Brickworks still stack and unstack kiln cars by hand or with machines built for one product. We supply machine builders, who want a palletizing robot arm with a brick gripper, on its own stand, to drop into their lines. They bring their own control cabinet, and some will swap the gripper for their own or add air lines. The bricks stand in open rows of slightly unequal length. The air is full of abrasive dust, and the work runs in shifts all year. Nothing may drop when power or air fails.

The tool face is fixed by what builders already own: twelve M12 on a 200 mm circle, 250 mm outer and 100 mm inner pilots, and a 10 mm dowel 80 mm from the centre.

We need 100 a year. The maker is an iron foundry with a machine shop; it pours no iron wall thicker than 60 mm and cannot grind gear teeth.

| Target | Value |
|---|---|
| Load on the tool face, gripper included | 500 kg |
| Bricks in one grip | 180 kg |
| Reach, swivel axis to tool axis | 2,800 mm |
| Jaw tips above floor, 1,500 to 2,500 mm out | 300 to 1,600 mm |
| Row length gripped | 950 to 1,100 mm |
| Width of layer | 1,000 mm |
| Difference in row length | 5 mm |
| Quarter turn, loaded, any reach | 3 s |
| Return to a taught place | ±1 mm |
| Floor fixing | within 1,300 mm square |
| Clearance behind the swivel axis | 1,300 mm |
| Mass, complete | 3,600 kg |
| Supply | 400 V, 8 kW |
| Protection of the arm | IP54 |
| Works cost, without cabinet | €60,000 |

**Design reasoning**

**Reach, height and a level tool**

A gantry would lift this easily, but its legs cannot stand within a 1,300 mm square. So I take an arm on a swivel, with a lower arm of 1,250 mm and an upper arm of 1,400. The shoulder lies 270 out from the swivel axis and the tool 250 out from the wrist. Held 10° short of straight, the arms span 2,640 mm, and 2,640 + 270 + 250 gives a reach of 3,160. Arms of 1,100 and 1,200 would just reach 2,800, but at 2,500 mm out their jaw tips would rise to only about 1,400. Mine rise to 1,800, and 435 of that is the pedestal. Without it the height target fails.

Bricks only need to be turned about an upright axis, so four axes are enough. A driven tilt axis would put another motor and reducer at the end of the arm. Two levelling rods keep the tool face down instead. The load hangs 250 ahead of the wrist pivot, a moment of 500 × 9.81 × 0.25 = 1.23 kN m. The wrist horn is 559 long and stands 38° above level, so the upper rod's lever never falls below 208 mm between +15.5° and −120° of the upper arm. That makes 5.9 kN at rest; I size the rod for 14. The lower rod works on 116 mm at worst and is sized for 25 kN.

The elbow drive could sit at the elbow. Motor and reducer weigh about 135 kg, less half of a 70 kg link that would be saved. The net 100 kg would add 100 × 9.81 × 1.25 = 1.2 kN m to the shoulder, and push it past its reducer's rating. So both drives sit at the shoulder, and the left one moves the upper arm through a crank and a drive link. The tail pins lie 458 behind and 40 above their axes. That 5° rise centres the linkage: with 20 to 170° between the arms, the link stays at least 15° off the dead line at both ends. The lever there is 460 × sin 15° = 119 mm, the load alone puts 58 kN in the link, and I allow 100 with the arm's own weight and acceleration.

**Carrying the weight without the motors**

With the lower arm level, 500 kg asks 500 × 9.81 × 1.25 = 6.1 kN m at the shoulder, and the links roughly double it. A counterweight 0.7 m behind the axis would need some 950 kg to take 6.5 kN m, and would break the mass limit. A spring balancer does it in about 120 kg. Three nested springs, 103 N/mm together, pull 33 kN on a pin 210 behind the axis. With the arm level their lever is 198 mm, hence 6.5 kN m; with the arm upright it is nil, as it should be. Neighbouring springs are wound in opposite hands so that their coils cannot slip into each other.

The upper arm gets a counterweight, because its crank already has a tail at the rear. It gives 391 × 9.81 × 0.7 = 2.7 kN m. Solid, it would be far thicker than the foundry can pour, so it is a grey-iron shell round one core, filled with steel shot in resin.

**Drives**

Brick dust and the ±1 mm return point to closed cycloidal reducers rather than open gearing at the joints. The price decides that one 7.5 kW servo (48 N m, 119 peak) serves the first three axes and one reducer size both shoulder axes, although the swivel could do with less motor.

- Swivel: 210:1, limited by its reducer to 3.9 kN m rated and 9.8 peak. With an estimated 7,400 kg m² at full reach, the peak turns 90° in 2.2 s.
- Lower arm: 203.5:1, 7.0 kN m rated and 17.5 peak. By estimate 5.9 remain after the balancer, and 5.0 more for acceleration.
- Upper arm: the same drive. By estimate 6.55 remain after the counterweight, and 5.0 more.
- Tool axis: a 1.8 kW servo at 92:1 gives 890 N m rated and 2,200 peak. For 200 kg m², full speed of 195°/s in 0.35 s takes 1,940.

The swivel reducer's bearings are rated at 34 kN m of tilt; the load alone makes 15.5 at full reach, and by estimate the arm adds about 8. The spur gears on the swivel and tool axes are hobbed in tempered 42CrMo4 and left so, since hardened teeth would need grinding. On the swivel I estimate 640 MPa on the flanks, of 760 allowed.

**Iron, aluminium and plate**

At 100 a year, sand-cast ductile iron suits turret, arms, crank and rods: it gives the arms closed boxes and every bearing its boss, and is poured in-house. Weldments would need as much machining, plus stress relief. The wrist housing is aluminium, because each kilogram there costs the upper arm drive 14 N m. The elbow runs on cylindrical rollers, which put no thrust on its long fork cheeks; the pivots of wrist, rocker, drive link and rods have taper rollers. The upper levelling rod is two identical halves, so one pattern serves. Pedestal and gripper frame are cut steel plate and sawn tube, welded.

**Holding uneven rows**

Two 100 mm air cylinders pull the jaws together with 8.8 kN at 6 bar. At a friction of 0.6, both sides carry 10.6 kN, six times the weight of 180 kg. The cylinders float between the jaws, so a lever with two links keeps the jaws centred. Each jaw slides on two bars. Pads and cylinders lie 322 mm apart in height, so a bar sees 4.4 kN × 322 = 1,420 N m. At 40 mm diameter that is 226 MPa; a 30 mm bar would see 536.

One stiff jaw face would grip only the longest rows. Each jaw therefore has 22 fingers, which rock against die springs: a pad starts to give at 230 N and has given 3.5 mm at its share of 400 N. A row 5 mm short is still held with 280 N a finger. The rubber pads are wedges, 23 thick at the top and 31 at the tip, so that the bricks are held low when jaw and finger spring. A plywood apron keeps the rows from buckling upward.

**Cables, assembly and service**

The harness enters behind the base through a sealed frame, rises through the hollow swivel, where 950 mm of it takes up the twist, and runs inside the arms behind hatches. A slack coil between the gripper's posts takes up the tool axis. Base and wrist panels each have five air ports, four of them plugged for the builder.

Assembly runs from the floor up: pedestal, base and swivel, turret, balancer, lower arm with crank and counterweight, shoulder drives, upper arm, wrist, rods, gripper, harness. A jack screw holds the balancer's piston while its rod end is pinned; the pin is a slip fit, so the balancer can be changed. Reducers have grease inlets and outlets, and gauge-pin holes set the zeros.

**Check against the brief**

- Load 500 kg: not yet shown for the upper arm. At rest its drive needs 6.55 of 7.0 kN m, only 6% to spare on an estimate. Before release that must be summed from the final masses, and the counterweight enlarged if it comes out too high. The lower arm needs 5.9 of 7.0, and both stay within their peaks when accelerating.
- Bricks 180 kg: met. The gripper comes to about 294 kg against my 280, which leaves 206.
- Reach: met, 3,160 mm.
- Jaw tips: met, 1,800 mm at 2,500 out, and down past 300.
- Row length: met, 848 to 1,248 between the pad tips.
- Layer width: met, 1,139 over the pads.
- Row difference: met by calculation. Two facing fingers at 280 N carry 2 × 0.6 × 280 = 336 N, against 180 × 9.81 / 20 = 88 N of bricks.
- Quarter turn: met, 2.2 s at full reach on estimated inertia.
- Return ±1 mm: to be tested.
- Floor fixing: met, 1,160 square.
- Rear clearance: met, about 1,150.
- Mass: met. The budget is 3,010 kg; my sum of the parts runs about 7% over it, near 3,220.
- Supply: 400 V met; 8 kW over a working cycle to be tested. For a moment the swivel alone takes 9.8 × 1.44 = 14 kW, so the buyer must still say whether 8 kW is a mean or a ceiling; a ceiling means slower acceleration.
- IP54: to be tested.
- Shifts all year: not shown. The lives of reducers and bearings and the fatigue of the castings have to be worked out from the buyer's working cycle, and the gripper's bushes, which run in brick dust, have to be tested for wear.
- Tool face: met, with twelve M12 on 200, pilots of 250 and 100, and a 10 mm dowel at 80.
- Power failure: missed by the gripper. The shoulder brakes hold 72 × 203.5 = 14.7 kN m, over twice the load. Check valves keep the jaws shut; leakage to be tested. Trapped air seeps away in time, and a torn hose lets it out at once, so before release each cylinder must get a spring-applied rod lock that holds its 4.4 kN without air. Air has to release the lock, and that circuit is still to be worked out: fed from the regulator, the lock could stay open when a hose between valve and cylinder tears. It must also fit into the 99 mm that closed jaws leave between the cylinder's head and the nut on its rod. The locks add cost, and their weight comes out of the 26 kg to spare.
- Cost: not costed; parts and hours must be priced against the €60,000 before release. Shared motors and reducers, the split rod and unground gears serve it.

Weak spots: the hard stops hold the drives at teaching speed, but would not survive an unbraked blow at full speed. A loaded arm could then swing out at someone. Stopping it is a need still missed, so before release the stops of the first three axes, and the castings that carry them, must be redrawn and proved to absorb full speed with 500 kg: on the swivel, at 85°/s, that is ½ × 7,400 × 1.48² = 8.1 kJ. Even spread evenly over 10° it makes 46 kN m, nearly five times the drive's peak, so the dampers' travel and the sections of the castings have to be worked out together. The model still has the present stops and castings, and its cylinders still lack the rod locks. The springs swing between about 190 and 810 MPa, so they are made of 51CrV4, to be hardened and shot-peened; the model doesn't call for the peening yet. Their fatigue life is still to be calculated, and the wire redrawn if it falls short. The foundry sections or X-rays the first castings at their bosses.

design.py (build123d, millimetres) builds the pieces and their assembly, and ends with product, the parts list, where each made piece names the folder of its shop programs. Its other words: bodies: what moves as one, the first standing still; joins: how the copies of a body hold; joints: a tree, each at 0 in the pose drawn; stops: copies that meet at the end of a range; loops: pins that close a linkage; couples: gears, screws, belts and cables; followers: pushed along until they touch; springs: their two ends; order: each copy with the way it comes from, and how far; show: about six seconds of the product at work; stands: false if it is held, hung or bolted down; mounted: what a wall, door or bench holds; pushed: stays until it is moved on; yearly: how many are made in a year; spec: the ratings, loads, sizes and flows of such a product; drives: what moves each axis; tools: tool points with their payload; unit: two parts of one bought reducer or screw; harnesses: wires and cables with their ends, holds and runs, cut to length; tolerances: datums, sizes and fits that matter, by piece. Part 1 of 5:

FILE: design.py
"""Four-axis palletizing robot, 500 kg, with a pneumatic brick clamp, on a welded pedestal.

Each link is built in its own frame, with the lower arm upright and the upper arm level:
the origin on its joint, x forward, y to the robot's left, z up.
"""
import math
from contextlib import contextmanager
from functools import cache

from build123d import *


# ---------------------------------------------------------------- pose and linkage
SWIVEL, LEAN, LIFT, TWIST = 2.5, 2.5, -5, -2  # axes 1 to 4
SHOULDER = (270, 880)  # axes 2 and 3, from the middle of the mounting face
LOWER_ARM, UPPER_ARM = 1250, 1400
TOOL_OUT, TOOL_DOWN = 250, 300  # tool flange, from the wrist pivot
TAIL = (-458, 40)  # drive link pins, from shoulder and elbow
REAR_PIN = (-308, 144)  # lower rod pins, from shoulder and elbow
FRONT_PIN = (440, 345)  # upper rod pins, from elbow and wrist pivot
LINK_Y, UPPER_ROD_Y, LOWER_ROD_Y = -95, 176, 402
TRUNNION, BALANCER_Y, BALANCER_CRANK = (-331, 880), 152, 210

# ---------------------------------------------------------------- shop standards
DRAFT = 1  # degrees, on all castings
PITCH = {3: 0.5, 4: 0.7, 5: 0.8, 6: 1, 8: 1.25, 10: 1.5, 12: 1.75, 16: 2, 20: 2.5, 24: 3, 30: 3.5}
TAP_DRILL = {3: 2.5, 4: 3.3, 5: 4.2, 6: 5, 8: 6.8, 10: 8.5, 12: 10.2, 16: 14, 20: 17.5, 24: 21}
CLEARANCE = {3: 3.4, 4: 4.5, 5: 5.5, 6: 6.6, 8: 9, 10: 11, 12: 13.5, 16: 17.5, 20: 22, 24: 25}
COUNTERBORE = {5: 10.5, 6: 11, 8: 15, 10: 18, 12: 19.5, 16: 26, 20: 33}
SLIP, WIDE_SLIP = 0.04, 0.2  # off a pilot, and off what only has to centre a seal or lie in a bore
PRESS, TIGHT = 0.06, 0.02  # on a ground shaft in an H7 bore, and in the seat of a bearing ring
GAUGE = 12  # each axis is at its zero when the fitter's gauge pin enters a reamed hole on either side of the joint.
FROM_BASE = (Align.CENTER, Align.CENTER, Align.MIN)
FROM_TOP = (Align.CENTER, Align.CENTER, Align.MAX)


# ---------------------------------------------------------------- places: z points out of the face
def top(x, y, z):
    return Location((x, y, z))


def under(x, y, z):
    return Location((x, y, z), (180, 0, 0))


def left(x, y, z):
    return Location((x, y, z), (-90, 0, 0))


def right(x, y, z):
    return Location((x, y, z), (90, 0, 0))


def front(x, y, z):
    return Plane((x, y, z), x_dir=(0, 1, 0), z_dir=(1, 0, 0)).location


def rear(x, y, z):
    return Plane((x, y, z), x_dir=(0, -1, 0), z_dir=(-1, 0, 0)).location


def on_pin(pin, y):
    """The point at y on a pivot that is given as (x, z)."""
    return pin[0], y, pin[1]


def polar(radius, angle):
    return radius * math.cos(math.radians(angle)), radius * math.sin(math.radians(angle))


def ring(place, circle, angles, start=0):
    """Places on a bolt circle: so many at even steps, or at the angles listed."""
    angles = [360 * k / angles for k in range(angles)] if isinstance(angles, int) else angles
    return [place * Pos(*polar(circle / 2, start + a)) for a in angles]


def grid(place, xs, ys):
    return [place * Pos(x, y) for x in xs for y in ys]


def both(value):
    return -value, value


def rounded(width, height, radius):
    return [(x * width / 2, y * height / 2, radius) for x, y in ((-1, -1), (1, -1), (1, 1), (-1, 1))]


def sunk(places, depth):
    return [p * Pos(0, 0, -depth) for p in places]


def turned_over(places, depth=0):
    return [p * under(0, 0, -depth) for p in places]


# ---------------------------------------------------------------- features
def turned(profile):
    """A body of revolution about z from (diameter, z) corners; a third number breaks that corner."""
    points = []
    for k, corner in enumerate(profile):
        here = Vector(corner[0] / 2, corner[1])
        beside = [Vector(c[0] / 2, c[1]) for c in (profile[k - 1], profile[(k + 1) % len(profile)])]
        points += [here + (b - here).normalized() * corner[2] for b in beside] if len(corner) > 2 else [here]
    with BuildPart() as body:
        with BuildSketch(Plane.XZ):
            Polygon(*[(p.X, p.Y) for p in points], align=None)
        revolve(axis=Axis.Z)
    return body.part


def tube(bore, outside, z0, z1):
    return turned([(bore, z0), (outside, z0), (outside, z1), (bore, z1)])


def block(x0, x1, y0, y1, z0, z1):
    return Solid.make_box(x1 - x0, y1 - y0, z1 - z0, Plane((x0, y0, z0)))


HOLE_TABLE = []  # as on a drawing: every hole that has been cut, for the machinist


def bore(places, *steps, lead=0, above=0, thread=0, fit=0, fine=0):
    """Cuts a stepped hole at each place: (diameter, depth) from the face inward, with a lead-in chamfer at its mouth.
    Thread and fit name the diameter that is tapped, or held to H7; fine is the pitch of a fine thread."""
    places = places if isinstance(places, list) else [places]
    HOLE_TABLE.append(dict(places=places, steps=steps, lead=lead, above=above, thread=thread, fit=fit, fine=fine))
    mouth = steps[0][0] + 2 * lead
    profile = [(0, above), (mouth, above)] + ([(mouth, 0)] if above and lead else []) + ([(steps[0][0], -lead)] if lead else [])
    for (d, depth), (then, _) in zip(steps, (*steps[1:], (0, 0))):
        profile += [(d, -depth), (then, -depth)]
    tool = turned(list(dict.fromkeys(profile)))
    with Locations(*places):
        add(tool, mode=Mode.SUBTRACT)


def tap(places, size, depth):
    """Blind threads, drilled three pitches deeper."""
    bore(places, (size, depth), (TAP_DRILL[size], depth + 3 * PITCH[size]), thread=size)


def tap_through(places, size, wall):
    bore(places, (size, wall), thread=size)


def ream(places, size, depth):
    """Blind dowel holes, drilled 2 deeper."""
    bore(places, (size, depth), (size - (0.3 if size <= 13 else 0.5), depth + 2), fit=size)


def ream_through(places, size, wall):
    """Reamed as deep as they are drilled."""
    bore(places, (size, wall), fit=size)


def counterbore(places, size, seat, through):
    bore(places, (COUNTERBORE[size], seat), (CLEARANCE[size], through))


def contour(corners):
    """A closed line through (x, y) or (x, y, radius) corners."""
    runs = []
    for k, corner in enumerate(corners):
        here, radius = Vector(*corner[:2]), corner[2] if len(corner) > 2 else 0
        back, on = [(Vector(*c[:2]) - here).normalized() for c in (corners[k - 1], corners[(k + 1) % len(corners)])]
        half = math.radians(back.get_angle(on)) / 2
        reach, sag = radius / math.tan(half), radius / math.sin(half) - radius
        runs.append([here + back * reach, here + (back + on).normalized() * sag, here + on * reach] if radius else [here])
    edges = []
    for run, following in zip(runs, runs[1:] + runs[:1]):
        edges += [Edge.make_three_point_arc(*run)] if len(run) == 3 else []
        edges += [Edge.make_line(run[-1], following[0])] if (run[-1] - following[0]).length > 1e-4 else []
    return Wire(edges)


def belt(circles):
    """A closed line that runs anticlockwise round (x, y, radius) circles, and outside those with a negative radius."""
    spans = []
    for (x0, y0, r0), (x1, y1, r1) in zip(circles, circles[1:] + circles[:1]):
        normal = math.atan2(y1 - y0, x1 - x0) - math.acos((r0 - r1) / math.hypot(x1 - x0, y1 - y0))
        spans.append(normal)
    edges, ends = [], []
    for k, (x, y, r) in enumerate(circles):
        sweep = (spans[k] - spans[k - 1]) % math.tau - (math.tau if r < 0 else 0)
        ends.append([Vector(x + r * math.cos(a), y + r * math.sin(a)) for a in (spans[k - 1], spans[k - 1] + sweep / 2, spans[k])])
    for arc, following in zip(ends, ends[1:] + ends[:1]):
        edges += [Edge.make_three_point_arc(*arc), Edge.make_line(arc[2], following[0])]
    return Wire(edges)


def plate(corners, thickness, plane=Plane.XY):
    with BuildPart() as body:
        extrude(plane * Face(contour(corners)), thickness, dir=plane.z_dir)
    return body.part


def slab(circles, z0, z1, parting, edge=0):
    """A cast wall or boss from z0 to z1: a belt or one circle, with draft away from the parting and rounded edges."""
    widest = min(max(parting, z0), z1)
    outlines = []
    for z in sorted({z0, widest, z1}):
        less = [(x, y, r - abs(z - widest) * math.tan(math.radians(DRAFT))) for x, y, r in circles]
        outlines.append(Pos(0, 0, z) * (belt(less) if len(less) > 1 else Pos(*less[0][:2]) * Wire.make_circle(less[0][2])))
    with BuildPart() as body:
        add(Solid.make_loft(outlines, ruled=True))
        for end, radius in zip((0, -1), edge if isinstance(edge, tuple) else (edge, edge)):
            if radius:
                fillet(body.faces().sort_by(Axis.Z)[end].edges(), radius)
    return body.part


def side_slab(circles, y0, y1, parting, edge=0):
    """The same seen from the side: circles are (x, z, radius), and the pattern is drawn along y."""
    return Plane.XZ * slab(circles, -y1, -y0, -parting, edge[::-1] if isinstance(edge, tuple) else edge)


def faired(rows, count):
    """So many rows at even steps, on curves that pass through the given ones without overshoot."""
    rates = [[(v - u) / (b[0] - a[0]) for u, v in zip(a, b)] for a, b in zip(rows, rows[1:])]
    slopes = [rates[0], *([2 * p * q / (p + q) if p * q > 0 else 0 for p, q in zip(a, b)] for a, b in zip(rates, rates[1:])), rates[-1]]
    out = []
    for i in range(count):
        s = rows[0][0] + i * (rows[-1][0] - rows[0][0]) / (count - 1)
        k = max(j for j in range(len(rows) - 1) if rows[j][0] <= s)
        h = rows[k + 1][0] - rows[k][0]
        t = (s - rows[k][0]) / h
        out.append([(1 + 2 * t) * (1 - t) ** 2 * a + t * (1 - t) ** 2 * h * p + t * t * (3 - 2 * t) * b + t * t * (t - 1) * h * q
                    for a, b, p, q in zip(rows[k], rows[k + 1], slopes[k], slopes[k + 1])])
    return out


def limb(rows, along, parting=None, count=0):
    """A flowing box section along "x" or "z" through rows (station, low, high, y0, y1, corner radius).
    Low and high are z for a limb along x, and x for one along z. These two faces have draft from the parting."""
    sections = []
    for s, low, high, y0, y1, r in faired(rows, count) if count else rows:
        d0, d1 = [0 if parting is None else abs(y - parting) * math.tan(math.radians(DRAFT)) for y in (y0, y1)]
        split = parting is not None and y0 < parting < y1
        corners = [(low + d0, y0, r), (high - d0, y0, r), *[(high, parting)] * split, (high - d1, y1, r), (low + d1, y1, r), *[(low, parting)] * split]
        plane = Plane.XY.offset(s) if along == "z" else Plane((s, 0, 0), x_dir=(0, 0, 1), z_dir=(-1, 0, 0))
        sections.append(plane * contour(corners))
    return Solid.make_loft(sections, ruled=not count)


def gear_outline(module, teeth, backlash=0.1):
    """Involute teeth of 20 degrees, one of them on +x."""
    pitch = module * teeth / 2
    base, root, tip = pitch * math.cos(math.radians(20)), pitch - 1.25 * module, pitch + module
    unrolled = lambda r: math.degrees(math.tan(math.acos(min(base / r, 1))) - math.acos(min(base / r, 1)))
    half = lambda r: 90 / teeth - math.degrees(backlash / 2 / pitch) + unrolled(pitch) - unrolled(r)
    radii = [max(base, root), (max(base, root) + tip) / 2, tip]
    edges = []
    for k in range(teeth):
        a, b = 360 * k / teeth, 360 * (k + 1) / teeth
        edges += [Edge.make_three_point_arc(*[polar(r, a + side * half(r)) for r in radii]) for side in both(1)]
        edges += [Edge.make_line(*[polar(r, a + side * half(r)) for r in (root, base)]) for side in both(1) if base > root]
        edges += [Edge.make_line(polar(tip, a - half(tip)), polar(tip, a + half(tip))), Edge.make_line(polar(root, a + half(root)), polar(root, b - half(root)))]
    return Face(Wire(edges))


# ================================================================ drives: the sizes that castings are bored to
# AC servo motors: flange, pilot, bolt circle and screw, shaft, key
MAIN_MOTOR = dict(square=180, length=309, pilot=114.3, circle=200, screw=12, shaft=35, out=55, key=(10, 8), end_screw=8)
WRIST_MOTOR = dict(square=130, length=250, pilot=110, circle=145, screw=8, shaft=24, out=55, key=(8, 7), end_screw=8)
MOTOR_FLANGE = 18


def three_groups(offsets):
    return [120 * k + a for k in range(3) for a in offsets]


# Two-stage cycloidal reducers, from the output face along z. The case is a list of (diameter, from, to);
# o_rings gives bore and level of the O-rings in carrier and case, and dowel the size and place of the carrier's pin.
CORD, GROOVE = 3.55, (4.4, 2.7)  # O-rings to ISO 3601: squeezed by 24%, the groove filled to 83%
SWIVEL_REDUCER = dict(carrier=340, length=95, bore=138, case=[(425, 10, 55), (456, 55, 115)], case_circle=420, case_screws=24,
                      circle=250, angles=three_groups((-28, 0, 28)), screw=20, crank=120, sleeve=(114, 136, 60, 200, 170, 148, 8),
                      o_rings=[(145, 6 + GROOVE[1] / 2), (437, 115 - GROOVE[1] / 2)], dowel=(16, Pos(-150, 0)))
GREASE_PORT, PORT_RING = Pos(*polar(152, -75)), 18  # through the swivel reducer's carrier, and its O-ring
OUTLET_ANGLE = 16  # of the grease way that passes between two groups of a shoulder reducer's screws
SHOULDER_REDUCER = dict(carrier=315, length=113, bore=41, case=[(353, 20, 90), (395, 90, 125)], case_circle=374, case_screws=32,
                        circle=220, angles=three_groups([OUTLET_ANGLE + 22.5 + 15 * k for k in range(6)]), screw=16, grip=98, crank=62, register=6,
                        o_rings=[(243, GROOVE[1] / 2), (330, 131 - GROOVE[1] / 2)], dowel=(16, Pos(*polar(105, OUTLET_ANGLE + 240))))
WRIST_REDUCER = dict(carrier=190, length=68, bore=74, case=[(256, 6, 59), (212, 59, 71)], case_circle=233, case_screws=14,
                     circle=160, angles=three_groups((0, 20, 40, 60)), screw=10, crank=64, sleeve=(62, 72, 40, 107, 100, 86, 6),
                     o_rings=[(106, GROOVE[1] / 2), (206, 65)], dowel=(10, Pos(*polar(80, 210))))

# Pivots. A fork has a roller bearing in each cheek, on a shaft or stub that is pressed into the link between them.
# With 500 kg, speeding up at the edge of the range, the drive link carries 100 kN, the lower rod 25 and the upper rod 14.
HUB_BEARING, DECK_BEARING, CRANK_BEARING = (130, 165, 18), (70, 90, 10), (260, 320, 28)  # ball bearings
JOURNAL_BEARING, JOURNAL_SEAT = (60, 110, 34), 80  # spherical rollers, beside the drive link: 93 kN of 166
# Crank and journal bearing have C4 play, more than the pilots let the two shoulder reducers lie apart
FORK_GAP, SHIM, END_FLOAT = 5, 0.5, 1
# The elbow has cylindrical rollers, which put no thrust on its long cheeks; the shims leave them 0.2 to 0.3 of float. The other pivots have taper rollers
ELBOW_PIVOT = dict(shaft=80, bore=125, width=34, cheek=80, spacer=95, cap=166, circle=148, spigot=27, eye=81)  # 120 kN of 228 on the right bearing
ROCKER_PIVOT = dict(shaft=80, bore=110, width=20, spacer=90, cap=144, circle=128, spigot=3)  # back to back, load centres 73 apart: 66 kN of 125
LINK_PIVOT = dict(shaft=50, bore=80, width=24, cheek=40, spacer=60, cap=120, circle=102, spigot=5, eye=54)
ROD_PIVOT = dict(shaft=40, bore=68, width=22, cheek=76, depth=66, collar=52, seal=62, cap=108, circle=90, spigot=5)  # overhung: 62 kN of 84 on the near bearing
CAP = 8  # flange of all bearing caps
ROD_EYE, ROD_GAP = 36, 4
ROD_SIDE = ROD_EYE / 2 + ROD_GAP + ROD_PIVOT["cheek"]  # from the middle of a rod to the cap of its bearings
LINK_EYE, CASING_HUB, WRIST_HUB = 50, 196, 220  # widths between the cheeks


def tight_seat(bearing, deeper=0):
    """Diameter and depth for a bearing's outer ring, N7."""
    return bearing[1] - TIGHT, bearing[2] + deeper


def cap_screws(face, pivot):
    return ring(face, pivot["circle"], 4, 45)


def fork_faces(pin, y, between, pivot):
    reach = between / 2 + FORK_GAP + pivot["cheek"]
    return [left(*on_pin(pin, y + reach)), right(*on_pin(pin, y - reach))]


def fork_seats(faces, pivot):
    bore(faces, (pivot["bore"], pivot["cheek"] + 1), lead=1)
    tap([p for face in faces for p in cap_screws(face, pivot)], 6, 12)


def rod_seat(face):
    bore(face, (ROD_PIVOT["bore"], ROD_PIVOT["depth"]), (ROD_PIVOT["seal"], ROD_PIVOT["cheek"] + 1), lead=1)
    tap(cap_screws(face, ROD_PIVOT), 6, 12)


def grease_port(place, size, wall):
    bore(place, (size, 10 if size < 10 else 16), (TAP_DRILL[size], wall), thread=size)


def grease_ports(inlet, outlet, wall):
    grease_port(inlet, 6, wall)
    grease_port(outlet, 8, wall)


def carrier_dowel(unit, output, depth=20):
    size, place = unit["dowel"]
    ream(output * place, size, depth)


def shaft_seat(pin, y, width, diameter, on_right=0):
    depths = (width, 1) if width <= LINK_EYE else (width / 2 + 1, width / 2 + 1)
    bore(left(*on_pin(pin, y + width / 2)), (diameter, depths[0]), lead=1)
    bore(right(*on_pin(pin, y - width / 2)), (on_right or diameter, depths[1]), lead=1)


# ================================================================ base
BASE_PLATE, BASE_TOP, BASE_DRUM, BASE_CEILING, BASE_REAR = 40, 185, 490, 145, -350
BASE_SIDE = [(335, 32, 25), (350, 100, -30), (350, 155, -30), (325, 225, 25), (320, 320, 30), (255, 325, 25), (135, 335, -35),
             (0, 0, 325), (-135, 335, -35), (-205, 325, 25), (-320, 320, 30)]
BASE_BOLTS = [top(x, y, BASE_PLATE - 2) for a, b in ((320, 270), (270, 320)) for x in both(a) for y in both(b)]
BASE_DOWELS = {20: [top(x, 300, BASE_PLATE) for x in both(220)], 12: [top(320, y, BASE_PLATE) for y in both(220)]}
SWIVEL_OUTPUT = top(0, 0, BASE_TOP)
CARRIER_SCREWS = ring(under(0, 0, BASE_CEILING), SWIVEL_REDUCER["circle"], SWIVEL_REDUCER["angles"])
DUCT_FACE = rear(BASE_REAR, 0, 78)
DUCT_SCREWS = grid(DUCT_FACE, both(92), both(36)) + grid(DUCT_FACE, both(36), [147])
WEB_HALF, WEB_TOP = 70, 262  # carries the swivel stop's load from the connector box into the base
# A wall shuts the connector box off from the drained base. The harness passes its window in a split entry frame, right behind the panel.
ENTRY_WALL, ENTRY_WINDOW, ENTRY_FRAME, ENTRY_SCREWS = 20, (112, 36), (147, 58, 17), grid(Location(), both(65), both(16))
SLEEVE_BORE, SLEEVE_OD, BUSH_FLANGE = 100, 110, 4
SLEEVE_FOOT = 8  # the cable sleeve's flange is the reducer's pilot
BASE_RIBS = [side * angle for angle in (20, 68, 112) for side in both(1)]
BASE_GREASE = Rot(0, 0, -75) * front(BASE_DRUM / 2 - 1.4, 0, 165)  # grease rises through the reducer and fills the drum.
SWIVEL_GAUGE = -332


@cache
def base_skin():
    with BuildPart() as skin:
        add(slab(BASE_SIDE + [(x, -y, r) for x, y, r in BASE_SIDE[::-1]], 0, BASE_PLATE, 0, (0, 4)))
        add(slab([(0, 0, BASE_DRUM / 2 + 1)], 20, BASE_TOP, 0, (0, 5)))
        add(slab([(BASE_REAR + 8, -110, 12), (-180, -110, 12), (-180, 110, 12), (BASE_REAR + 8, 110, 12)], 0, 150, 0, (0, 8)))
        for x, half, z in ((-262, WEB_HALF - 12, WEB_TOP), (-230, WEB_HALF - 14, 180)):
            add(slab([(BASE_REAR + 8, -half, 12), (x, -half, 12), (x, half, 12), (BASE_REAR + 8, half, 12)], 140, z, 0, (0, 6)))
    return skin.part


@cache
def base_room():
    with BuildPart() as room:
        add(slab([(0, 0, 218)], -40, BASE_CEILING, 0, (0, 25)))
        add(plate([(-72, 22, 12), (72, 22, 12), (72, 126, 12), (-72, 126, 12)], 250, Plane.YZ.offset(-420)))
        add(Pos(-293, 0) * plate(rounded(44, 92, 10), 125, Plane.XY.offset(115)))
        add(block(-85, 85, -360, 360, -10, 10))  # drains
        add(DUCT_FACE * block(-150, 150, -80, 80, -ENTRY_WALL, 0), mode=Mode.SUBTRACT)
        add(DUCT_FACE * plate(rounded(*ENTRY_WINDOW, 8), ENTRY_WALL, Plane.XY.offset(-ENTRY_WALL)))
        for angle in BASE_RIBS:
            add(Rot(0, 0, angle) * plate([(150, BASE_CEILING + 2), (222, 60), (222, BASE_CEILING + 2)], 18, Plane.XZ.offset(-9)), mode=Mode.SUBTRACT)
    return room.part


@cache
def make_base():
    with BuildPart() as base:
        add(base_skin())
        add(base_room(), mode=Mode.SUBTRACT)
        add(block(BASE_REAR - 10, BASE_REAR, -130, 130, -1, WEB_TOP), mode=Mode.SUBTRACT)
        bore(SWIVEL_OUTPUT, (160, SLEEVE_FOOT), (SLEEVE_OD + 1, SLEEVE_FOOT + BUSH_FLANGE), (SLEEVE_BORE, 41), lead=1, fit=SLEEVE_BORE)
        counterbore(CARRIER_SCREWS, 20, 5, 41)
        bore(BASE_BOLTS, (42, 0), (22, BASE_PLATE), above=3)
        for size, places in BASE_DOWELS.items():
            ream_through(places, size, BASE_PLATE)
        tap(DUCT_SCREWS, 12, 22)
        tap([DUCT_FACE * p for p in ENTRY_SCREWS], 5, 11)
        bore(BASE_GREASE, (10, 12), (9, 104), thread=10, fine=1)
        bore(SWIVEL_OUTPUT * GREASE_PORT, (8, 20))
        carrier_dowel(SWIVEL_REDUCER, SWIVEL_OUTPUT)
        ream(top(SWIVEL_GAUGE, 0, WEB_TOP), GAUGE, 20)
    return base.part


BOX_REAR, BOX_HALF, BOX_TOP, BOX_WALL = -515, 125, 310, 16
PANEL_FACE = rear(BOX_REAR, 0, 158)
PANEL_SCREWS = grid(PANEL_FACE, both(116), (-140, -48, 48, 140)) + grid(PANEL_FACE, [0], both(143))


# The swivel's hard stop: the dog on the drum swings a pawl aside, and is stopped 2 degrees past either end of its range
# It squeezes the pawl against a lug, so that the pivot is spared. Like the arm's buffers it holds the drive's peak torque at teaching speed;
# from full speed it is the brakes that stop an axis
PAWL_SEAT, PAWL_LENGTH, PAWL_WIDTH, PAWL_SWING, PAWL_LUGS = top(-478, 0, 316), 98, 28, 49, 345


def pawl_recess():
    """A fan about the pawl's pivot, whose flanks are its stops."""
    cos, sin = polar(1, PAWL_SWING - 0.33)
    radius = PAWL_WIDTH / 2 + 0.5
    return contour([(-radius / sin, 0, radius), *[(75, side * (75 * sin + radius) / cos, 10) for side in both(1)]])


@cache
def box_skin():
    with BuildPart() as skin:
        add(side_slab([(BOX_REAR + 2, 12, 6), (BASE_REAR - 2, 12, 6), (BASE_REAR - 2, 144, 6), (-380, 160, -10), (-402, BOX_TOP - 12, 12), (BOX_REAR + 2, BOX_TOP - 6, 6)],
                      -BOX_HALF, BOX_HALF, 0, 3))
        add(side_slab([(-400, 140, 6), (BASE_REAR - 3, 140, 6), (BASE_REAR - 3, WEB_TOP - 6, 6), (-400, WEB_TOP - 6, 6)], -WEB_HALF, WEB_HALF, 0, 1))
        add(side_slab([(-504, 304, 8), (-440, 304, 8), (-440, PAWL_LUGS - 8, 8), (-504, PAWL_LUGS - 8, 8)], -105, 105, 0, 5))
    return skin.part


@cache
def box_room():
    with BuildPart() as room:
        add(plate([(-560, 24), (BASE_REAR - BOX_WALL, 24, 6), (BASE_REAR - BOX_WALL, 134, 6), (-404, 134, 14), (-404, BOX_TOP - 18, 6), (-560, BOX_TOP - 18)], 214, Plane.XZ.offset(-107)))
        add(plate([(-77, 32, 12), (77, 32, 12), (77, 126, 12), (-77, 126, 12)], 80, Plane.YZ.offset(-390)))
        add(plate([(-54, 120), (54, 120), (54, WEB_TOP - BOX_WALL, 6), (-54, WEB_TOP - BOX_WALL, 6)], 50, Plane.YZ.offset(BASE_REAR - BOX_WALL - 50)))
    return room.part


@cache
def make_connector_box():
    with BuildPart() as box:
        add(box_skin())
        add(box_room(), mode=Mode.SUBTRACT)
        add(block(BOX_REAR, BASE_REAR, -130, 130, 0, PAWL_LUGS + 1), mode=Mode.INTERSECT)
        extrude(PAWL_SEAT * Face(pawl_recess()), 40, dir=(0, 0, 1), mode=Mode.SUBTRACT)
        bore(sunk(DUCT_SCREWS, -BOX_WALL), (CLEARANCE[12], BOX_WALL))
        tap_through(PAWL_SEAT, 10, 24)
        tap(PANEL_SCREWS, 6, 14)
    return box.part


# ================================================================ swivel drum and turret
# The turret is parted from its drum at the crease, to fit the mill
DRUM_SKIRT, DRUM_SEAT, DRUM_FLANGE, DRUM_FLOOR, DRUM_TOP, DRUM_RADIUS = 235, 300, (288, 318), 335, 455, 305
SWIVEL_MODULE, SWIVEL_TEETH, SWIVEL_BEARING = 3, (18, 52, 90), -100  # pinion, idler, centre gear
IDLER_AT = polar(SWIVEL_MODULE * (SWIVEL_TEETH[2] + SWIVEL_TEETH[1]) / 2, SWIVEL_BEARING)
PINION_AT = polar(SWIVEL_MODULE * (SWIVEL_TEETH[2] + 2 * SWIVEL_TEETH[1] + SWIVEL_TEETH[0]) / 2, SWIVEL_BEARING)
IDLER_SEAT = top(*IDLER_AT, 379)
MOUNT_FOOT, MOUNT_HEIGHT, MOUNT_SQUARE = top(*PINION_AT, DRUM_TOP) * Rot(0, 0, SWIVEL_BEARING + 90), 45, 182
MOUNT_CORNER, MOUNT_GAP, MOUNT_STEP = 24, 7, (54, 22)  # the turret's sole reaches under a step in the mount.
IDLER_ROOF, IDLER_LIFT = 434, 13  # the drum is closed over the idler, which is slid in under it: only machined faces meet round the gear room
MOUNT_SCREWS, MOUNT_DOWELS = ring(Location(), 142, (-95, -25, 25, 95), -90), ring(Location(), 142, both(65), -90)
DRUM_SCREWS = [p for p in ring(top(0, 0, DRUM_FLOOR), SWIVEL_REDUCER["case_circle"], SWIVEL_REDUCER["case_screws"]) if math.dist(tuple(p.position)[:2], IDLER_AT) > 60]
TURRET_FLOOR = 483
TURRET_SCREWS = ring(top(0, 0, TURRET_FLOOR), 504, (-45, -30, -15, 0, 15, 30, 45, 135, 150, 165, 195, 210, 225))
TURRET_DOWELS = ring(top(0, 0, DRUM_TOP), 504, (-53, 120))
DOG_SCREWS = ring(top(0, 0, DRUM_FLANGE[1]), 668, (-12, -4, 4, 12))
DRUM_OUTLET = left(0, DRUM_RADIUS + 0.5, 432)  # the grease stands 15 over the teeth before it leaves


def round_mount(gap, start):
    """A line round the inner end of the motor mount."""
    half = MOUNT_SQUARE / 2 + gap
    return [(-half, start), (half, start), (half, half, MOUNT_CORNER + gap), (-half, half, MOUNT_CORNER + gap)]


@cache
def drum_skin():
    with BuildPart() as skin:
        add(slab([(0, 0, 243)], DRUM_SKIRT, 295, 300))
        add(slab([(0, 0, 350)], *DRUM_FLANGE, 300, 4))
        add(slab([(0, 0, DRUM_RADIUS + 2.5)], 310, DRUM_TOP, 300))
        fillet(skin.edges(Select.NEW), 8)
        add(slab([(*PINION_AT, 90)], 345, DRUM_TOP, 300, (25, 0)))
        add(Rot(0, 0, 16) * slab([(240, -20, 8), (240, 20, 8)], DRUM_SKIRT + 4, 295, 300))  # pad for the zero mark
        for turn in (0, 180):  # seats for the shipping brackets
            add(Rot(0, 0, turn) * slab([(-140, 250, 10), (140, 250, 10), (140, 303, 10), (0, 0, 342), (-140, 303, 10)], 310, DRUM_FLOOR - 2, 300, (0, 3)))
    return skin.part


@cache
def drum_room():
    with BuildPart() as room:
        add(turned([(0, 200), (180, 200), (180, DRUM_FLOOR), (462, DRUM_FLOOR), (496, DRUM_FLANGE[1]), (566, DRUM_FLANGE[1], 6), (566, 410, 10), (460, 410), (460, 490), (0, 490)]))
        with Locations((*IDLER_AT, 372)):
            Cylinder(86, IDLER_ROOF - 372, align=FROM_BASE)
        with Locations((*IDLER_AT, IDLER_ROOF - 10)):
            Cylinder(30, 62, align=FROM_BASE)
        with Locations((*PINION_AT, 362)):
            Cylinder(36, 128, align=FROM_BASE)
        add(slab([(*IDLER_AT, 28)], 330, IDLER_SEAT.position.Z + 1.5, 300), mode=Mode.SUBTRACT)
    return room.part


@cache
def make_swivel_drum():
    with BuildPart() as drum:
        add(drum_skin())
        add(drum_room(), mode=Mode.SUBTRACT)
        bore(under(0, 0, DRUM_SKIRT), (SWIVEL_REDUCER["case"][1][0], DRUM_SEAT - DRUM_SKIRT), lead=1)
        counterbore(DRUM_SCREWS, 12, 5, 36)
        tap(sunk(TURRET_SCREWS, TURRET_FLOOR - DRUM_TOP), 20, 28)
        ream(TURRET_DOWELS, 16, 20)
        tap([MOUNT_FOOT * p for p in MOUNT_SCREWS], 10, 20)
        ream([MOUNT_FOOT * p for p in MOUNT_DOWELS], 8, 12)
        bore(IDLER_SEAT, (40, 0), (25, 12), (12, 36), (TAP_DRILL[12], 42), above=3, thread=12, fit=25)
        bore(DOG_SCREWS, (CLEARANCE[12], 31))
        ream_through(top(SWIVEL_GAUGE, 0, DRUM_FLANGE[1]), GAUGE, 31)
        grease_port(DRUM_OUTLET, 8, 76)
    return drum.part


RIGHT_OUTPUT, LEFT_OUTPUT = right(*on_pin(SHOULDER, -183)), left(*on_pin(SHOULDER, 212))  # output faces of the shoulder reducers
RIGHT_CHEEK, LEFT_CHEEK, CHEEK_RADIUS, CHEEK_FACE = (-331, -243), (228, 360), 216, 148
PLATE_SEAT, PLATE_RIM, MOTOR_SEAT = 125, 150, 189  # motor plate, from a reducer's output face
TURRET_ROWS = [(DRUM_TOP, -305, 305, -305, 305, 290), (520, -305, 331, -311, 305, 185), (600, -305, 364, -317, 305, 100), (700, -305, 405, -322, 305, 40)]
TURRET_WALL = 24
LEGS_Y, LEG_ROUND = (-268, 256), 20  # inner faces of the legs under the cheeks, and their blend into the floor.
CRADLE = (-47, 351)  # outer faces of the balancer's cradle
CRADLE_ROWS = [(-480, 616, 850), (-400, 575, 900), (-262, 560, 935), (-120, 600, 945), (100, 640, 950)]  # x, bottom, rim
TRUNNION_CIRCLE = 84
TRUNNION_FACES = [left(*on_pin(TRUNNION, CRADLE[1] + 6)), right(*on_pin(TRUNNION, CRADLE[0] - 6))]
ANCHOR_FACE = left(-62, CRADLE[1] + 6, 865)
ANCHOR_SCREWS, ANCHOR_DOWELS = grid(ANCHOR_FACE, (-84, 86), (-48, 0, 48)), grid(ANCHOR_FACE, (-44, 52), [-33])
FORWARD_STOP = Pos(*on_pin(SHOULDER, 0)) * Rot(0, 106, 0)  # square to the front flank of the lower arm's lug
BACK_STOP = Pos(*on_pin(SHOULDER, 0)) * Rot(0, -47, 0)
STOP_SIDES = (-279, -172)  # both seats are rooted in the right cheek and its rim.
STOP_FACES = [FORWARD_STOP * rear(70, -200, 234), BACK_STOP * front(-43, -200, 252)]  # the lower arm's lug meets their buffers 2 degrees past its range
RIM_FACE, RIM_WIDTH, RIM_CIRCLE = right(*on_pin(SHOULDER, -277)), 32, 468
RIM_HOLES = ring(RIM_FACE, RIM_CIRCLE, [a for a in range(-15, 136, 15) if a != 90])  # the one at the top is for the gauge pin
CRADLE_BOSSES = [left(x, CRADLE[1] + 6, z) for x, z in ((56, 660), (-180, 660), (-160, 735))]  # for the shipping brackets
TURRET_TIES = [top(125, 26, TURRET_FLOOR + 18), top(-90, -150, TURRET_FLOOR + 18)]


def cradle_section(x, bottom, rim, wall=0):
    y0, y1, radius = CRADLE[0] + wall, CRADLE[1] - wall, 150 - wall
    return Plane.YZ.offset(x) * contour([(y0, bottom, radius), (y1, bottom, radius), (y1, rim, 8), (y0, rim, 8)])


@cache
def turret_skin():
    hub = (*SHOULDER, CHEEK_RADIUS)
    with BuildPart() as skin:
        add(limb(TURRET_ROWS, "z", 0, 7))
        add(side_slab([hub], *RIGHT_CHEEK, 0, (6, 3)))
        add(side_slab([hub], *LEFT_CHEEK, 0, (14, 6)))
        add(side_slab([(70, 500, 14), (165, 500, 14), (392, 712, 14), (425, 800, 14), (70, 860, 14)], -326, -247, 0, 6))
        add(side_slab([(70, 500, 14), (165, 500, 14), (392, 712, 14), (425, 800, 14), (70, 860, 14)], 250, 312, 0, 8))
        add(side_slab([(*SHOULDER, 255)], -277, -245, 0, 4) & block(54, 600, -300, 0, 740, 1200))  # rim for the adjustable stops
        add(FORWARD_STOP * side_slab([(192, 164, 12), (157, 222, 20), (80, 259, 10), (80, 190, 10)], *STOP_SIDES, 0, 4))  # seat of the forward stop
        add(BACK_STOP * side_slab([(-53, 200, 10), (-53, 272, 10), (-80, 272, 10), (-135, 150, 10)], *STOP_SIDES, 0, 4))
        add(Solid.make_loft([cradle_section(*s) for s in CRADLE_ROWS], ruled=True))
        for face in TRUNNION_FACES:
            add(face * slab([(0, 0, 72)], -45, 0, -45, (0, 5)))
        add(ANCHOR_FACE * slab([(-96, -58, 12), (98, -58, 12), (98, 58, 12), (-96, 58, 12)], -20, 0, -20))
        for boss in CRADLE_BOSSES:
            add(boss * slab([(0, 0, 21)], -70, 0, -70, (0, 3)))
        for x in (-105, 5):  # ribs under the rod anchor
            add(plate([(240, 470), (296, 470, 10), (346, 600, 60), (346, 800), (240, 800)], 26, Plane.YZ.offset(x)))
        rib = side_slab([(-462, 636, 10), (-294, 470, 10), (-290, 600, 10)], 20, 46, 0, 4)  # under the cradle
        add(rib - [side_slab([(-372, 568, 5), (-320, 520, 7), (-320, 560, 7)], y, y + 12, 0) for y in (14, 40)])
    return skin.part


@cache
def turret_room():
    inside = [(z, x0 + TURRET_WALL, x1 - TURRET_WALL - 2, y0 + TURRET_WALL, y1 - TURRET_WALL, r - TURRET_WALL) for z, x0, x1, y0, y1, r in TURRET_ROWS]
    with BuildPart() as room:
        add(limb(inside + [(712, *inside[-1][1:])], "z", None, 7) & block(-400, 500, -400, 400, TURRET_FLOOR, 720))
        for side, y in zip(both(1), LEGS_Y):
            toe = y - side * 2 * LEG_ROUND
            leg = [(side * 330, DRUM_TOP), (toe, DRUM_TOP), (toe, TURRET_FLOOR), (y, TURRET_FLOOR, LEG_ROUND), (y, 900), (side * 330, 900)]
            add(plate(leg, 390, Plane.YZ.offset(50)), mode=Mode.SUBTRACT)
        for cheek in (right(*on_pin(SHOULDER, -241)), left(*on_pin(SHOULDER, 226))):
            add(cheek * Solid.make_cylinder(CHEEK_RADIUS + 2, 90), mode=Mode.SUBTRACT)
        add(Solid.make_loft([cradle_section(x, z, 1000, 39) for x, z in ((-520, 668), (-400, 607), (-262, 592), (45, 660))], ruled=True))
        add(plate([(-272, -120, 10), (140, -120), (140, 226), (-272, 226, 10)], 450, Plane.XY.offset(560)))
        add(plate([(-340, -380), (52, -380), (52, -124, 20), (-340, -124)], 300, Plane.XY.offset(TURRET_FLOOR + 12)))  # open to the swivel motor and counterweight
        add(MOUNT_FOOT * plate(round_mount(MOUNT_GAP, -110), 60, Plane.XY.offset(MOUNT_STEP[1] - 4)))
        add(MOUNT_FOOT * block(*both(MOUNT_SQUARE / 2 + MOUNT_GAP), -110, MOUNT_STEP[0] + 5, -30, 30))
        add(right(*on_pin(SHOULDER, 226)) * Solid.make_cylinder(218, 467))
        add(right(*on_pin(SHOULDER, 272)) * Solid.make_cylinder(SHOULDER_REDUCER["case"][0][0] / 2 + 4, 60))
        add(plate([(105, 505, 22), (290, 668, 14), (105, 722, 22)], 800, Plane.XZ.offset(-400)) - right(*on_pin(SHOULDER, 400)) * Solid.make_cylinder(228, 800))
        add(slab([(0, 0, 100)], TURRET_FLOOR - 4, TURRET_FLOOR + 12, TURRET_FLOOR, (0, 3)), mode=Mode.SUBTRACT)
        for tie in TURRET_TIES:
            add(tie * slab([(0, 0, 14)], -22, 0, -22), mode=Mode.SUBTRACT)
    return room.part


@cache
def make_turret():
    (spigot, _, shoulder), (flange, _, _) = SHOULDER_REDUCER["case"]
    with BuildPart() as turret:
        add(turret_skin())
        add(turret_room(), mode=Mode.SUBTRACT)
        for output in (RIGHT_OUTPUT, LEFT_OUTPUT):
            bore(output * Pos(0, 0, CHEEK_FACE), (flange + 7, CHEEK_FACE - shoulder), (spigot, 89), lead=1, fit=spigot)
            tap(ring(output * Pos(0, 0, shoulder), SHOULDER_REDUCER["case_circle"], SHOULDER_REDUCER["case_screws"]), 12, 20)
        bore(RIM_HOLES, (12, RIM_WIDTH + 1))
        ream_through(ring(RIM_FACE, RIM_CIRCLE, [90]), GAUGE, RIM_WIDTH + 1)
        tap(CRADLE_BOSSES, 16, 24)
        bore(under(0, 0, DRUM_TOP), tight_seat(HUB_BEARING), (156, 20), (130, 33), (114, 41), lead=1)
        bore(TURRET_SCREWS, (COUNTERBORE[20], 3), (CLEARANCE[20], 30))
        ream(turned_over(TURRET_DOWELS), 16, 17)
        bore(TRUNNION_FACES, (50, 46), lead=1)
        tap([p for face in TRUNNION_FACES for p in ring(face, TRUNNION_CIRCLE, 4, 45)], 8, 19)
        tap(ANCHOR_SCREWS, 12, 22)
        ream(ANCHOR_DOWELS, 16, 20)
        tap(TURRET_TIES + STOP_FACES, 8, 14)
    return turret.part


PLATE_GREASE = ring(top(0, 0, 160), 230, (90, 270))  # inlet, and the plug that drains or vents the gear room; the outlet lies beyond the reducer


@cache
def motor_plate_skin():
    with BuildPart() as skin:
        add(slab([(0, 0, 199.5)], PLATE_SEAT, PLATE_RIM, PLATE_SEAT, (0, 1.5)))
        add(slab([(0, 0, 165)], 140, 160, PLATE_SEAT, (0, 4)))
        add(slab([(x, y, 20) for x, y in ((-73, -73), (73, -73), (73, 73), (-73, 73))], 150, MOTOR_SEAT, PLATE_SEAT))
        add(slab([(0, 0, 148)], 110, 138, 110, (0, 6)), mode=Mode.SUBTRACT)
    return skin.part


@cache
def make_motor_plate():
    seat = top(0, 0, MOTOR_SEAT)
    with BuildPart() as cover:
        add(motor_plate_skin())
        bore(seat, (MAIN_MOTOR["pilot"], 8), (80, 26), (66, 60), lead=1)
        tap(ring(seat, MAIN_MOTOR["circle"], 4, 45), 12, 22)
        bore(under(0, 0, PLATE_SEAT), (SHOULDER_REDUCER["case"][0][0], SHOULDER_REDUCER["register"] + 0.1), lead=1)  # centres the motor on the reducer
        counterbore(ring(top(0, 0, PLATE_RIM), SHOULDER_REDUCER["case_circle"], SHOULDER_REDUCER["case_screws"]), 12, 12, 26)
        grease_ports(*PLATE_GREASE, 30)
    return cover.part


ANCHOR_PIN = (SHOULDER[0] + REAR_PIN[0], SHOULDER[1] + REAR_PIN[1])
ANCHOR_CAP = left(*on_pin(ANCHOR_PIN, LOWER_ROD_Y + ROD_SIDE))
ANCHOR_PLUG = top(ANCHOR_PIN[0], ANCHOR_CAP.position.Y - 35.5, ANCHOR_PIN[1] + 55.4)  # lets old grease out between the bearings


@cache
def anchor_skin():
    foot, outer = ANCHOR_FACE.position.Y, ANCHOR_CAP.position.Y
    with BuildPart() as skin:
        add(ANCHOR_FACE * slab([(-94, -56, 12), (96, -56, 12), (96, 56, 12), (-94, 56, 12)], 0, 20, 0, (0, 4)))
        add(plate([(-128, foot + 10), (8, foot + 10), (6, outer - 12, 10), (-80, outer - 12, 20)], 52, Plane.XY.offset(872)))
        add(plate([(-166, foot + 10), (-60, foot + 10), (-60, outer - 14), (-104, outer - 14, 12)], 20, Plane.XY.offset(879)))
        add(plate([(foot + 10, 802), (outer - 16, 880), (foot + 10, 880)], 30, Plane.YZ.offset(-53)))
        add(side_slab([(-78, 880, 12), (2, 880, 12), (*ANCHOR_PIN, 50)], outer - 66, outer - 8, foot, 6))
        add(side_slab([(*ANCHOR_PIN, 56)], outer - ROD_PIVOT["cheek"], outer, foot))
    return skin.part


@cache
def make_rod_anchor():
    with BuildPart() as anchor:
        add(anchor_skin())
        rod_seat(ANCHOR_CAP)
        tap_through(ANCHOR_PLUG, 6, 23)
        counterbore(sunk(ANCHOR_SCREWS, -20), 12, 3, 21)
        ream(turned_over(ANCHOR_DOWELS), 16, 17)
    return anchor.part


# ================================================================ lower arm, crank, counterweight and drive link
LOWER_ROWS = [(20, -36, 190, -158, 207, 20), (190, -36, 154, -158, 205, 20), (330, -36, 139, -155, 168, 20), (470, -36, 137, -150, 150, 20),
              (620, -36, 137, -137, 137, 20), (880, -36, 137, -137, 137, 20), (1010, -36, 137, -151, 151, 20), (1120, -40, 116, -167, 167, 20), (1245, -62, 78, -178, 178, 20)]
LOWER_ROOM = [(60, -19, 150, -132, 150, 12), (190, -19, 134, -132, 150, 12), (330, -19, 122, -132, 148, 12), (470, -19, 120, -130, 132, 12), (620, -19, 120, -120, 120, 12),
              (730, -19, 118, -120, 120, 12), (900, -19, 92, -116, 116, 12), (1060, -19, 80, -112, 112, 12)]
ELBOW = (0, LOWER_ARM)
FORK_ROOTS, FORK_ROUND = (1085, 950), 40  # where the rear and the front wall end; every swivel twists the fork's cheeks to and fro on these corners
ELBOW_FACES = fork_faces(ELBOW, 0, CASING_HUB, ELBOW_PIVOT)
ARM_OUTPUT, ARM_RING = right(0, RIGHT_OUTPUT.position.Y, 0), left(0, LEFT_OUTPUT.position.Y, 0)
FOOT_RADIUS, FOOT_ROOM = 195, (-133, 177)
BALANCER_PIN = left(-BALANCER_CRANK, ARM_RING.position.Y, 0)
PIN_LOCK = rear(-BALANCER_CRANK - 44, 188, 0)
ARM_HATCHES = [rear(-42, 0, z) for z in (420, 790)]
HATCH = (150, 130)  # covers over the harness's clips, which stand on bosses of the wall across from them.
ARM_CLIPS = [face * Pos(0, 0, -depth) * Rot(0, 0, -90) for face, depth in zip(ARM_HATCHES, (100, 85))]
ARM_STOPS = [rear(-41, -104, LOWER_ARM / 2 + z) for z in both(181)]  # the drive link's eyes meet their buffers just past 20 and 170 degrees between the arms.
ELBOW_GREASE = top(0, 119, LOWER_ARM + 86)
CRANK_GAUGE = -171
FOOT_PLUG = Rot(0, 31, 0) * front(191.6, 196, 0)  # it shuts the thread for the lifting gear
FOOT_OUTLET = Rot(0, -OUTLET_ANGLE, 0) * front(207.8, -172, 0)  # old grease leaves the reducer through its carrier, and round the journal's flange
JOURNAL_FLANGE, JOURNAL_POCKET = (160, 20), (170, 23)  # diameter and depth.
JOURNAL_SCREWS = ring(top(0, 0, -JOURNAL_POCKET[1]), 130, 12)


def hatch_screws(face):
    return grid(face, both(HATCH[0] / 2 - 14), both(HATCH[1] / 2 - 14))


def hatch_pad(face):
    return face * plate(rounded(HATCH[0] + 4, HATCH[1] + 4, 22), 16, Plane.XY.offset(-16))


def hatch_way(face):
    return face * plate(rounded(HATCH[0] - 44, HATCH[1] - 44, 20), 80, Plane.XY.offset(-40))


def clip_boss(seat, length):
    return seat * turned([(0, -length), (32, -length), (22, 0, 1), (0, 0)])

@cache
def lower_arm_skin():
    with BuildPart() as skin:
        add(limb(LOWER_ROWS, "z", 0, 22))
        add(side_slab([(0, 0, FOOT_RADIUS)], -165, ARM_RING.position.Y, 0, (0, 5)))
        add(side_slab([(0, 0, 208)], -238, -160, 0, 5))
        add(side_slab([(0, 170, 20), (75, 150, 20), (100, 270, 25), (72, 315, 25), (22, 315, 25), (-4, 280, 25)], -234, -150, 0, 6))  # stop lug
        add(side_slab([(42, 228, 24), (47, 285, 44)], -250, -166, -250, (0, 10)), mode=Mode.SUBTRACT)
        add(side_slab([(-BALANCER_CRANK, 0, 44), (-130, -90, 20), (-130, 90, 20)], FOOT_ROOM[1] - 13, ARM_RING.position.Y, 0))
        add(side_slab([(*ELBOW, 88)], ELBOW_FACES[1].position.Y, ELBOW_FACES[0].position.Y, 0))
        for face in ARM_HATCHES:
            add(hatch_pad(face))
        for face in ARM_STOPS:
            add(face * plate(rounded(56, 56, 8), 18, Plane.XY.offset(-18)))
    return skin.part


@cache
def lower_arm_room():
    gap = CASING_HUB / 2 + FORK_GAP
    with BuildPart() as room:
        add(limb(LOWER_ROOM, "z", None, 14))
        add(left(0, FOOT_ROOM[0], 0) * Solid.make_cylinder(150, 390))
        add(plate([(-260, -260), (260, -260), (260, -90), (120, -40), (-40, -40), (-40, 260), (-260, 260)], FOOT_ROOM[1] - FOOT_ROOM[0], Plane.XZ.offset(-FOOT_ROOM[1])))
        add(plate([(-110, -100), (110, -100), (110, -70), (50, -60, 50), (50, 135, 30), (-50, 135, 30), (-50, -60, 50), (-110, -70)], 160, Plane.YZ.offset(90)))
        rear_slot, front_slot = [plate([(-gap, z, FORK_ROUND), (gap, z, FORK_ROUND), (gap, 1400), (-gap, 1400)], 340, Plane.YZ.offset(-140)) for z in FORK_ROOTS]
        add(rear_slot)
        add(front_slot & plate([(-10, -gap, 25), (200, -gap), (200, gap), (-10, gap, 25)], 500, Plane.XY.offset(900)))
        add(limb([(720, 139, 200, -88, 88, 14), (990, 100, 200, -102, 102, 14)], "z"))  # scoop for the folded upper arm
        add(plate([(-130, 100), (-60, 100), (-60, 262, 12), (-130, 262, 12)], 40, Plane.YZ.offset(-52)))  # notch for the raised crank
        for face in ARM_HATCHES:
            add(hatch_way(face))
        add(right(0, -189, 0) * Solid.make_cylinder(SHOULDER_REDUCER["case"][0][0] / 2 + 6, 90))
        add(BALANCER_PIN * Pos(0, 0, -47) * Solid.make_cylinder(24, 20), mode=Mode.SUBTRACT)
        for seat in ARM_CLIPS:
            add(clip_boss(seat, 76), mode=Mode.SUBTRACT)
    return room.part


@cache
def make_lower_arm():
    with BuildPart() as arm:
        add(lower_arm_skin())
        add(lower_arm_room(), mode=Mode.SUBTRACT)
        bore(ARM_OUTPUT * Pos(0, 0, 6), (SHOULDER_REDUCER["carrier"], 6), (JOURNAL_POCKET[0], JOURNAL_POCKET[1] + 6), (JOURNAL_SEAT, 60), lead=1, fit=JOURNAL_SEAT)
        tap([ARM_OUTPUT * p for p in JOURNAL_SCREWS], 10, 17)
        grease_port(FOOT_OUTLET, 12, 124)
        tap(ring(ARM_OUTPUT, SHOULDER_REDUCER["circle"], SHOULDER_REDUCER["angles"]), 16, 36)
        ream_through(ARM_OUTPUT * SHOULDER_REDUCER["dowel"][1], SHOULDER_REDUCER["dowel"][0], 22)
        ream_through(right(0, -234, RIM_CIRCLE / 2), GAUGE, 20)
        ream_through(right(CRANK_GAUGE, -189, 0), GAUGE, 56)
        bore(ARM_RING, tight_seat(CRANK_BEARING, END_FLOAT), lead=1)
        tap_through(PIN_LOCK, 10, 31)
        bore(BALANCER_PIN, (30, 48), lead=1, fit=30)
        fork_seats(ELBOW_FACES, ELBOW_PIVOT)
        grease_port(ELBOW_GREASE, 6, 25)
        tap(ARM_STOPS, 8, 14)
        tap(FOOT_PLUG, 6, 18)
        tap(ARM_CLIPS, 6, 14)
        tap([p for face in ARM_HATCHES for p in hatch_screws(face)], 6, 12)
    return arm.part


CRANK_FACE, CRANK_END = left(0, 142, 0), right(0, -128, 0)
TAIL_FACES = fork_faces(TAIL, LINK_Y, LINK_EYE, LINK_PIVOT)
WEIGHT_Y, WEIGHT_PLATE = -184, 43
WEIGHT_SCREWS = [right(x, WEIGHT_Y, z) for x, z in ((-660, 165), (-820, 165), (-850, -115), (-730, -115))]


def link_slot(*floor):
    """The slot of a drive link fork, with the corners of its floor."""
    width = LINK_EYE + 2 * FORK_GAP
    return plate([(-560, -120), (-330, -120), *floor, (-330, 200), (-560, 200)], width, Plane.XZ.offset(-LINK_Y - width / 2))


CRANK_BACK = 98  # of its flange


@cache
def crank_skin():
    inner, outer = [face.position.Y for face in TAIL_FACES]
    with BuildPart() as skin:
        add(side_slab([(0, 0, 136)], CRANK_BACK, CRANK_FACE.position.Y, LINK_Y, (5, 0)))
        add(side_slab([(0, 0, 76)], CRANK_END.position.Y, 110, LINK_Y))
        fillet(skin.edges(Select.NEW), 12)
        add(side_slab([(-330, -5, 52), (0, -6, 66)], -124, -66, LINK_Y, 8))
        add(side_slab([(*TAIL, 58), (-335, 0, 54)], outer + 5, inner - 5, LINK_Y, 8))
        add(side_slab([(*TAIL, 63)], outer, inner, LINK_Y))
        add(side_slab([(-860, 175, 45), (-880, -100, 45), (-735, -150, 45), (-420, -5, 30), (-500, 85, 30), (-650, 180, 40)], WEIGHT_Y, WEIGHT_Y + WEIGHT_PLATE, LINK_Y, (0, 6)))
    return skin.part


@cache
def crank_room():
    with BuildPart() as room:
        add(link_slot((-372, 20, 10), (-312, 52)))
        add(left(0, -170, 0) * Solid.make_cylinder(40, 350))
        add(left(-316, -200, 2) * Solid.make_cylinder(22, 210))
        add(TAIL_FACES[1] * Solid.make_cylinder(74, 40))
        add(side_slab([(-378, -14, 8), (-318, 2, 30), (-372, 40, 8)], -175, -156, -175))
    return room.part


@cache
def make_crank():
    with BuildPart() as crank:
        add(crank_skin())
        add(crank_room(), mode=Mode.SUBTRACT)
        fork_seats(TAIL_FACES, LINK_PIVOT)
        bore(CRANK_FACE, (100, 8), lead=1)
        bore(CRANK_END, tight_seat(JOURNAL_BEARING), lead=1)
        tap_through(ring(CRANK_FACE, SHOULDER_REDUCER["circle"], SHOULDER_REDUCER["angles"]), 16, CRANK_FACE.position.Y - CRANK_BACK)
        carrier_dowel(SHOULDER_REDUCER, CRANK_FACE)
        ream_through(right(CRANK_GAUGE, -124, 0), GAUGE, 58)
        counterbore(turned_over(WEIGHT_SCREWS, WEIGHT_PLATE), 20, 21, WEIGHT_PLATE + 1)
    return crank.part


# Side outlines of the counterweight at four stations along y
WEIGHT_ROWS = [(-207, [(-515, 400), (-835, 400), (-945, 130), (-955, -150), (-625, -235), (-604, 50), (-515, 180)]),
               (-360, [(-518, 394), (-780, 394), (-885, 130), (-895, -150), (-626, -228), (-608, 52), (-518, 182)]),
               (-490, [(-521, 380), (-725, 380), (-805, 130), (-813, -140), (-628, -205), (-611, 54), (-521, 184)]),
               (-603, [(-524, 290), (-640, 290), (-700, 100), (-706, -110), (-629, -140), (-614, 56), (-524, 186)])]
WEIGHT_RADII = (30, 30, 320, 30, 30, 60, 60)
# The foundry pours no wall over 60, so the block has one stout core, and its room is filled with steel shot and resin through a mouth behind the crank's plate.
BALLAST_ROWS = [(-255, [(-568, 346), (-780, 346), (-868, 120), (-880, -110), (-673, -168), (-656, 70), (-568, 197)]),
                (-400, [(-571, 339), (-725, 339), (-800, 120), (-810, -110), (-675, -155), (-660, 72), (-571, 199)]),
                (-490, [(-573, 322), (-682, 322), (-738, 120), (-745, -105), (-677, -130), (-662, 73), (-573, 200)]),
                (-548, [(-574, 280), (-642, 280), (-694, 108), (-702, -90), (-672, -100), (-660, 74), (-574, 201)])]
BALLAST_MOUTH, BALLAST_DENSITY = [(-775, -15, 62), (-745, 65, 62)], 6  # kg a litre


@cache
def counterweight_body():
    rows = faired([(-y, *sum(points, ())) for y, points in WEIGHT_ROWS], 10)
    return Solid.make_loft([Plane.XZ.offset(row[0]) * contour(list(zip(row[1::2], row[2::2], WEIGHT_RADII))) for row in rows])


@cache
def counterweight_skin():
    with BuildPart() as skin:
        add(counterweight_body())
        for screw in WEIGHT_SCREWS:
            add(screw * slab([(-14, 0, 21), (14, 0, 21)], 0, 30, 30))
    return skin.part


@cache
def make_ballast():
    with BuildPart() as filling:
        add(Solid.make_loft([Plane.XZ.offset(-y) * contour([(*corner, 12) for corner in corners]) for y, corners in BALLAST_ROWS], ruled=True))
        add(side_slab(BALLAST_MOUTH, BALLAST_ROWS[0][0] - 5, WEIGHT_ROWS[0][0], WEIGHT_ROWS[0][0]))
    return filling.part


@cache
def make_counterweight():
    with BuildPart() as weight:
        add(counterweight_skin())
        add(make_ballast(), mode=Mode.SUBTRACT)
        tap(turned_over(WEIGHT_SCREWS), 20, 40)
        tap(grid(top(-635, -325, 400), both(75), both(70)), 12, 30)  # for lifting eyes
    return weight.part


LINK_OUTLINE = [(0, 0, 62), (38, 390, -150), (-32, 815, -80), (-118, 955, 68), (70, 1010, -120), (0, LOWER_ARM, 62), (-8, 880, 250), (-8, 370, 250)]


@cache
def drive_link_skin():
    with BuildPart() as skin:
        add(side_slab(LINK_OUTLINE, *both(LINK_EYE / 2 - 2), 0, 9))
        for z in (0, LOWER_ARM):
            add(side_slab([(0, z, 48)], *both(LINK_EYE / 2), 0))
    return skin.part


@cache
def make_drive_link():
    with BuildPart() as link:
        add(drive_link_skin())
        for z in (0, LOWER_ARM):
            shaft_seat((0, z), 0, LINK_EYE, LINK_PIVOT["eye"])
        bore(left(-112, LINK_EYE / 2, 950), (48, LINK_EYE))  # for the sling
        bore(left(-228, LINK_EYE / 2, LOWER_ARM / 2), (24, LINK_EYE))
    return link.part


# ================================================================ upper arm
ARM_JOINT, CASING_PARTING = 265, -60
CASING_ROWS = [(-450, -12, 96, -160, -30, 14), (-330, 8, 140, -160, -30, 14), (-250, 18, 168, -140, 40, 14), (-150, 24, 198, -100, 92, 14),
               (-60, 10, 200, -95, 95, 14), (100, -4, 200, -95, 95, 14), (ARM_JOINT + 3, -8, 200, -95, 95, 14)]
CASING_ROOM = [(-332, 26, 120, -142, -50, 10), (-290, 31, 134, -134, -26, 10), (-240, 38, 152, -115, 28, 10), (-150, 42, 181, -80, 72, 10), (-60, 30, 184, -77, 77, 10), (235, 22, 184, -77, 77, 10)]
JOINT_FACE = front(ARM_JOINT, 0, 95)
JOINT_SCREWS = grid(JOINT_FACE, (-68, -34, 0, 34, 68), both(87))
JOINT_DOWELS = [JOINT_FACE * Pos(51 * side, 72 * side) for side in both(1)]
CASING_HATCH = right(168, -CASING_HUB / 2 + 7, 105)
CASING_CLIP = CASING_HATCH * Pos(0, 5, -104)


@cache
def casing_skin():
    with BuildPart() as skin:
        add(limb(CASING_ROWS, "x", CASING_PARTING, 20))
        add(side_slab([(0, 0, 82), (135, -50, -55), (120, 40, 15), (-115, 50, 15), (-140, -30, -58)], -92, 92, CASING_PARTING, 6))
        add(side_slab([(0, 0, 72)], *both(CASING_HUB / 2), CASING_PARTING))
        add(side_slab([(*TAIL, 63)], TAIL_FACES[1].position.Y, TAIL_FACES[0].position.Y, CASING_PARTING))
        add(side_slab([(-9, 98, 6), (69, 98, 6), (69, 142, 6), (-9, 142, 6)], -CASING_HUB / 2, -90, CASING_PARTING))  # pad for the zero mark
    return skin.part


@cache
def casing_room():
    with BuildPart() as room:
        add(limb(CASING_ROOM, "x", None, 16))
        add(left(0, -100, 0) * Solid.make_cylinder(68, 200), mode=Mode.SUBTRACT)
        add(plate([(-135, -130), (215, -130), (215, 100), (-135, 100)], 104, Plane.XZ.offset(-52)))  # the harness passes between the two hubs, behind the shaft
        add(JOINT_FACE * plate(rounded(140, 116, 20), 100, Plane.XY.offset(-50)))
        add(hatch_way(CASING_HATCH))
        add(link_slot((-338, 0), (-372, 48, 30)))
        add(clip_boss(CASING_CLIP, 70), mode=Mode.SUBTRACT)
    return room.part
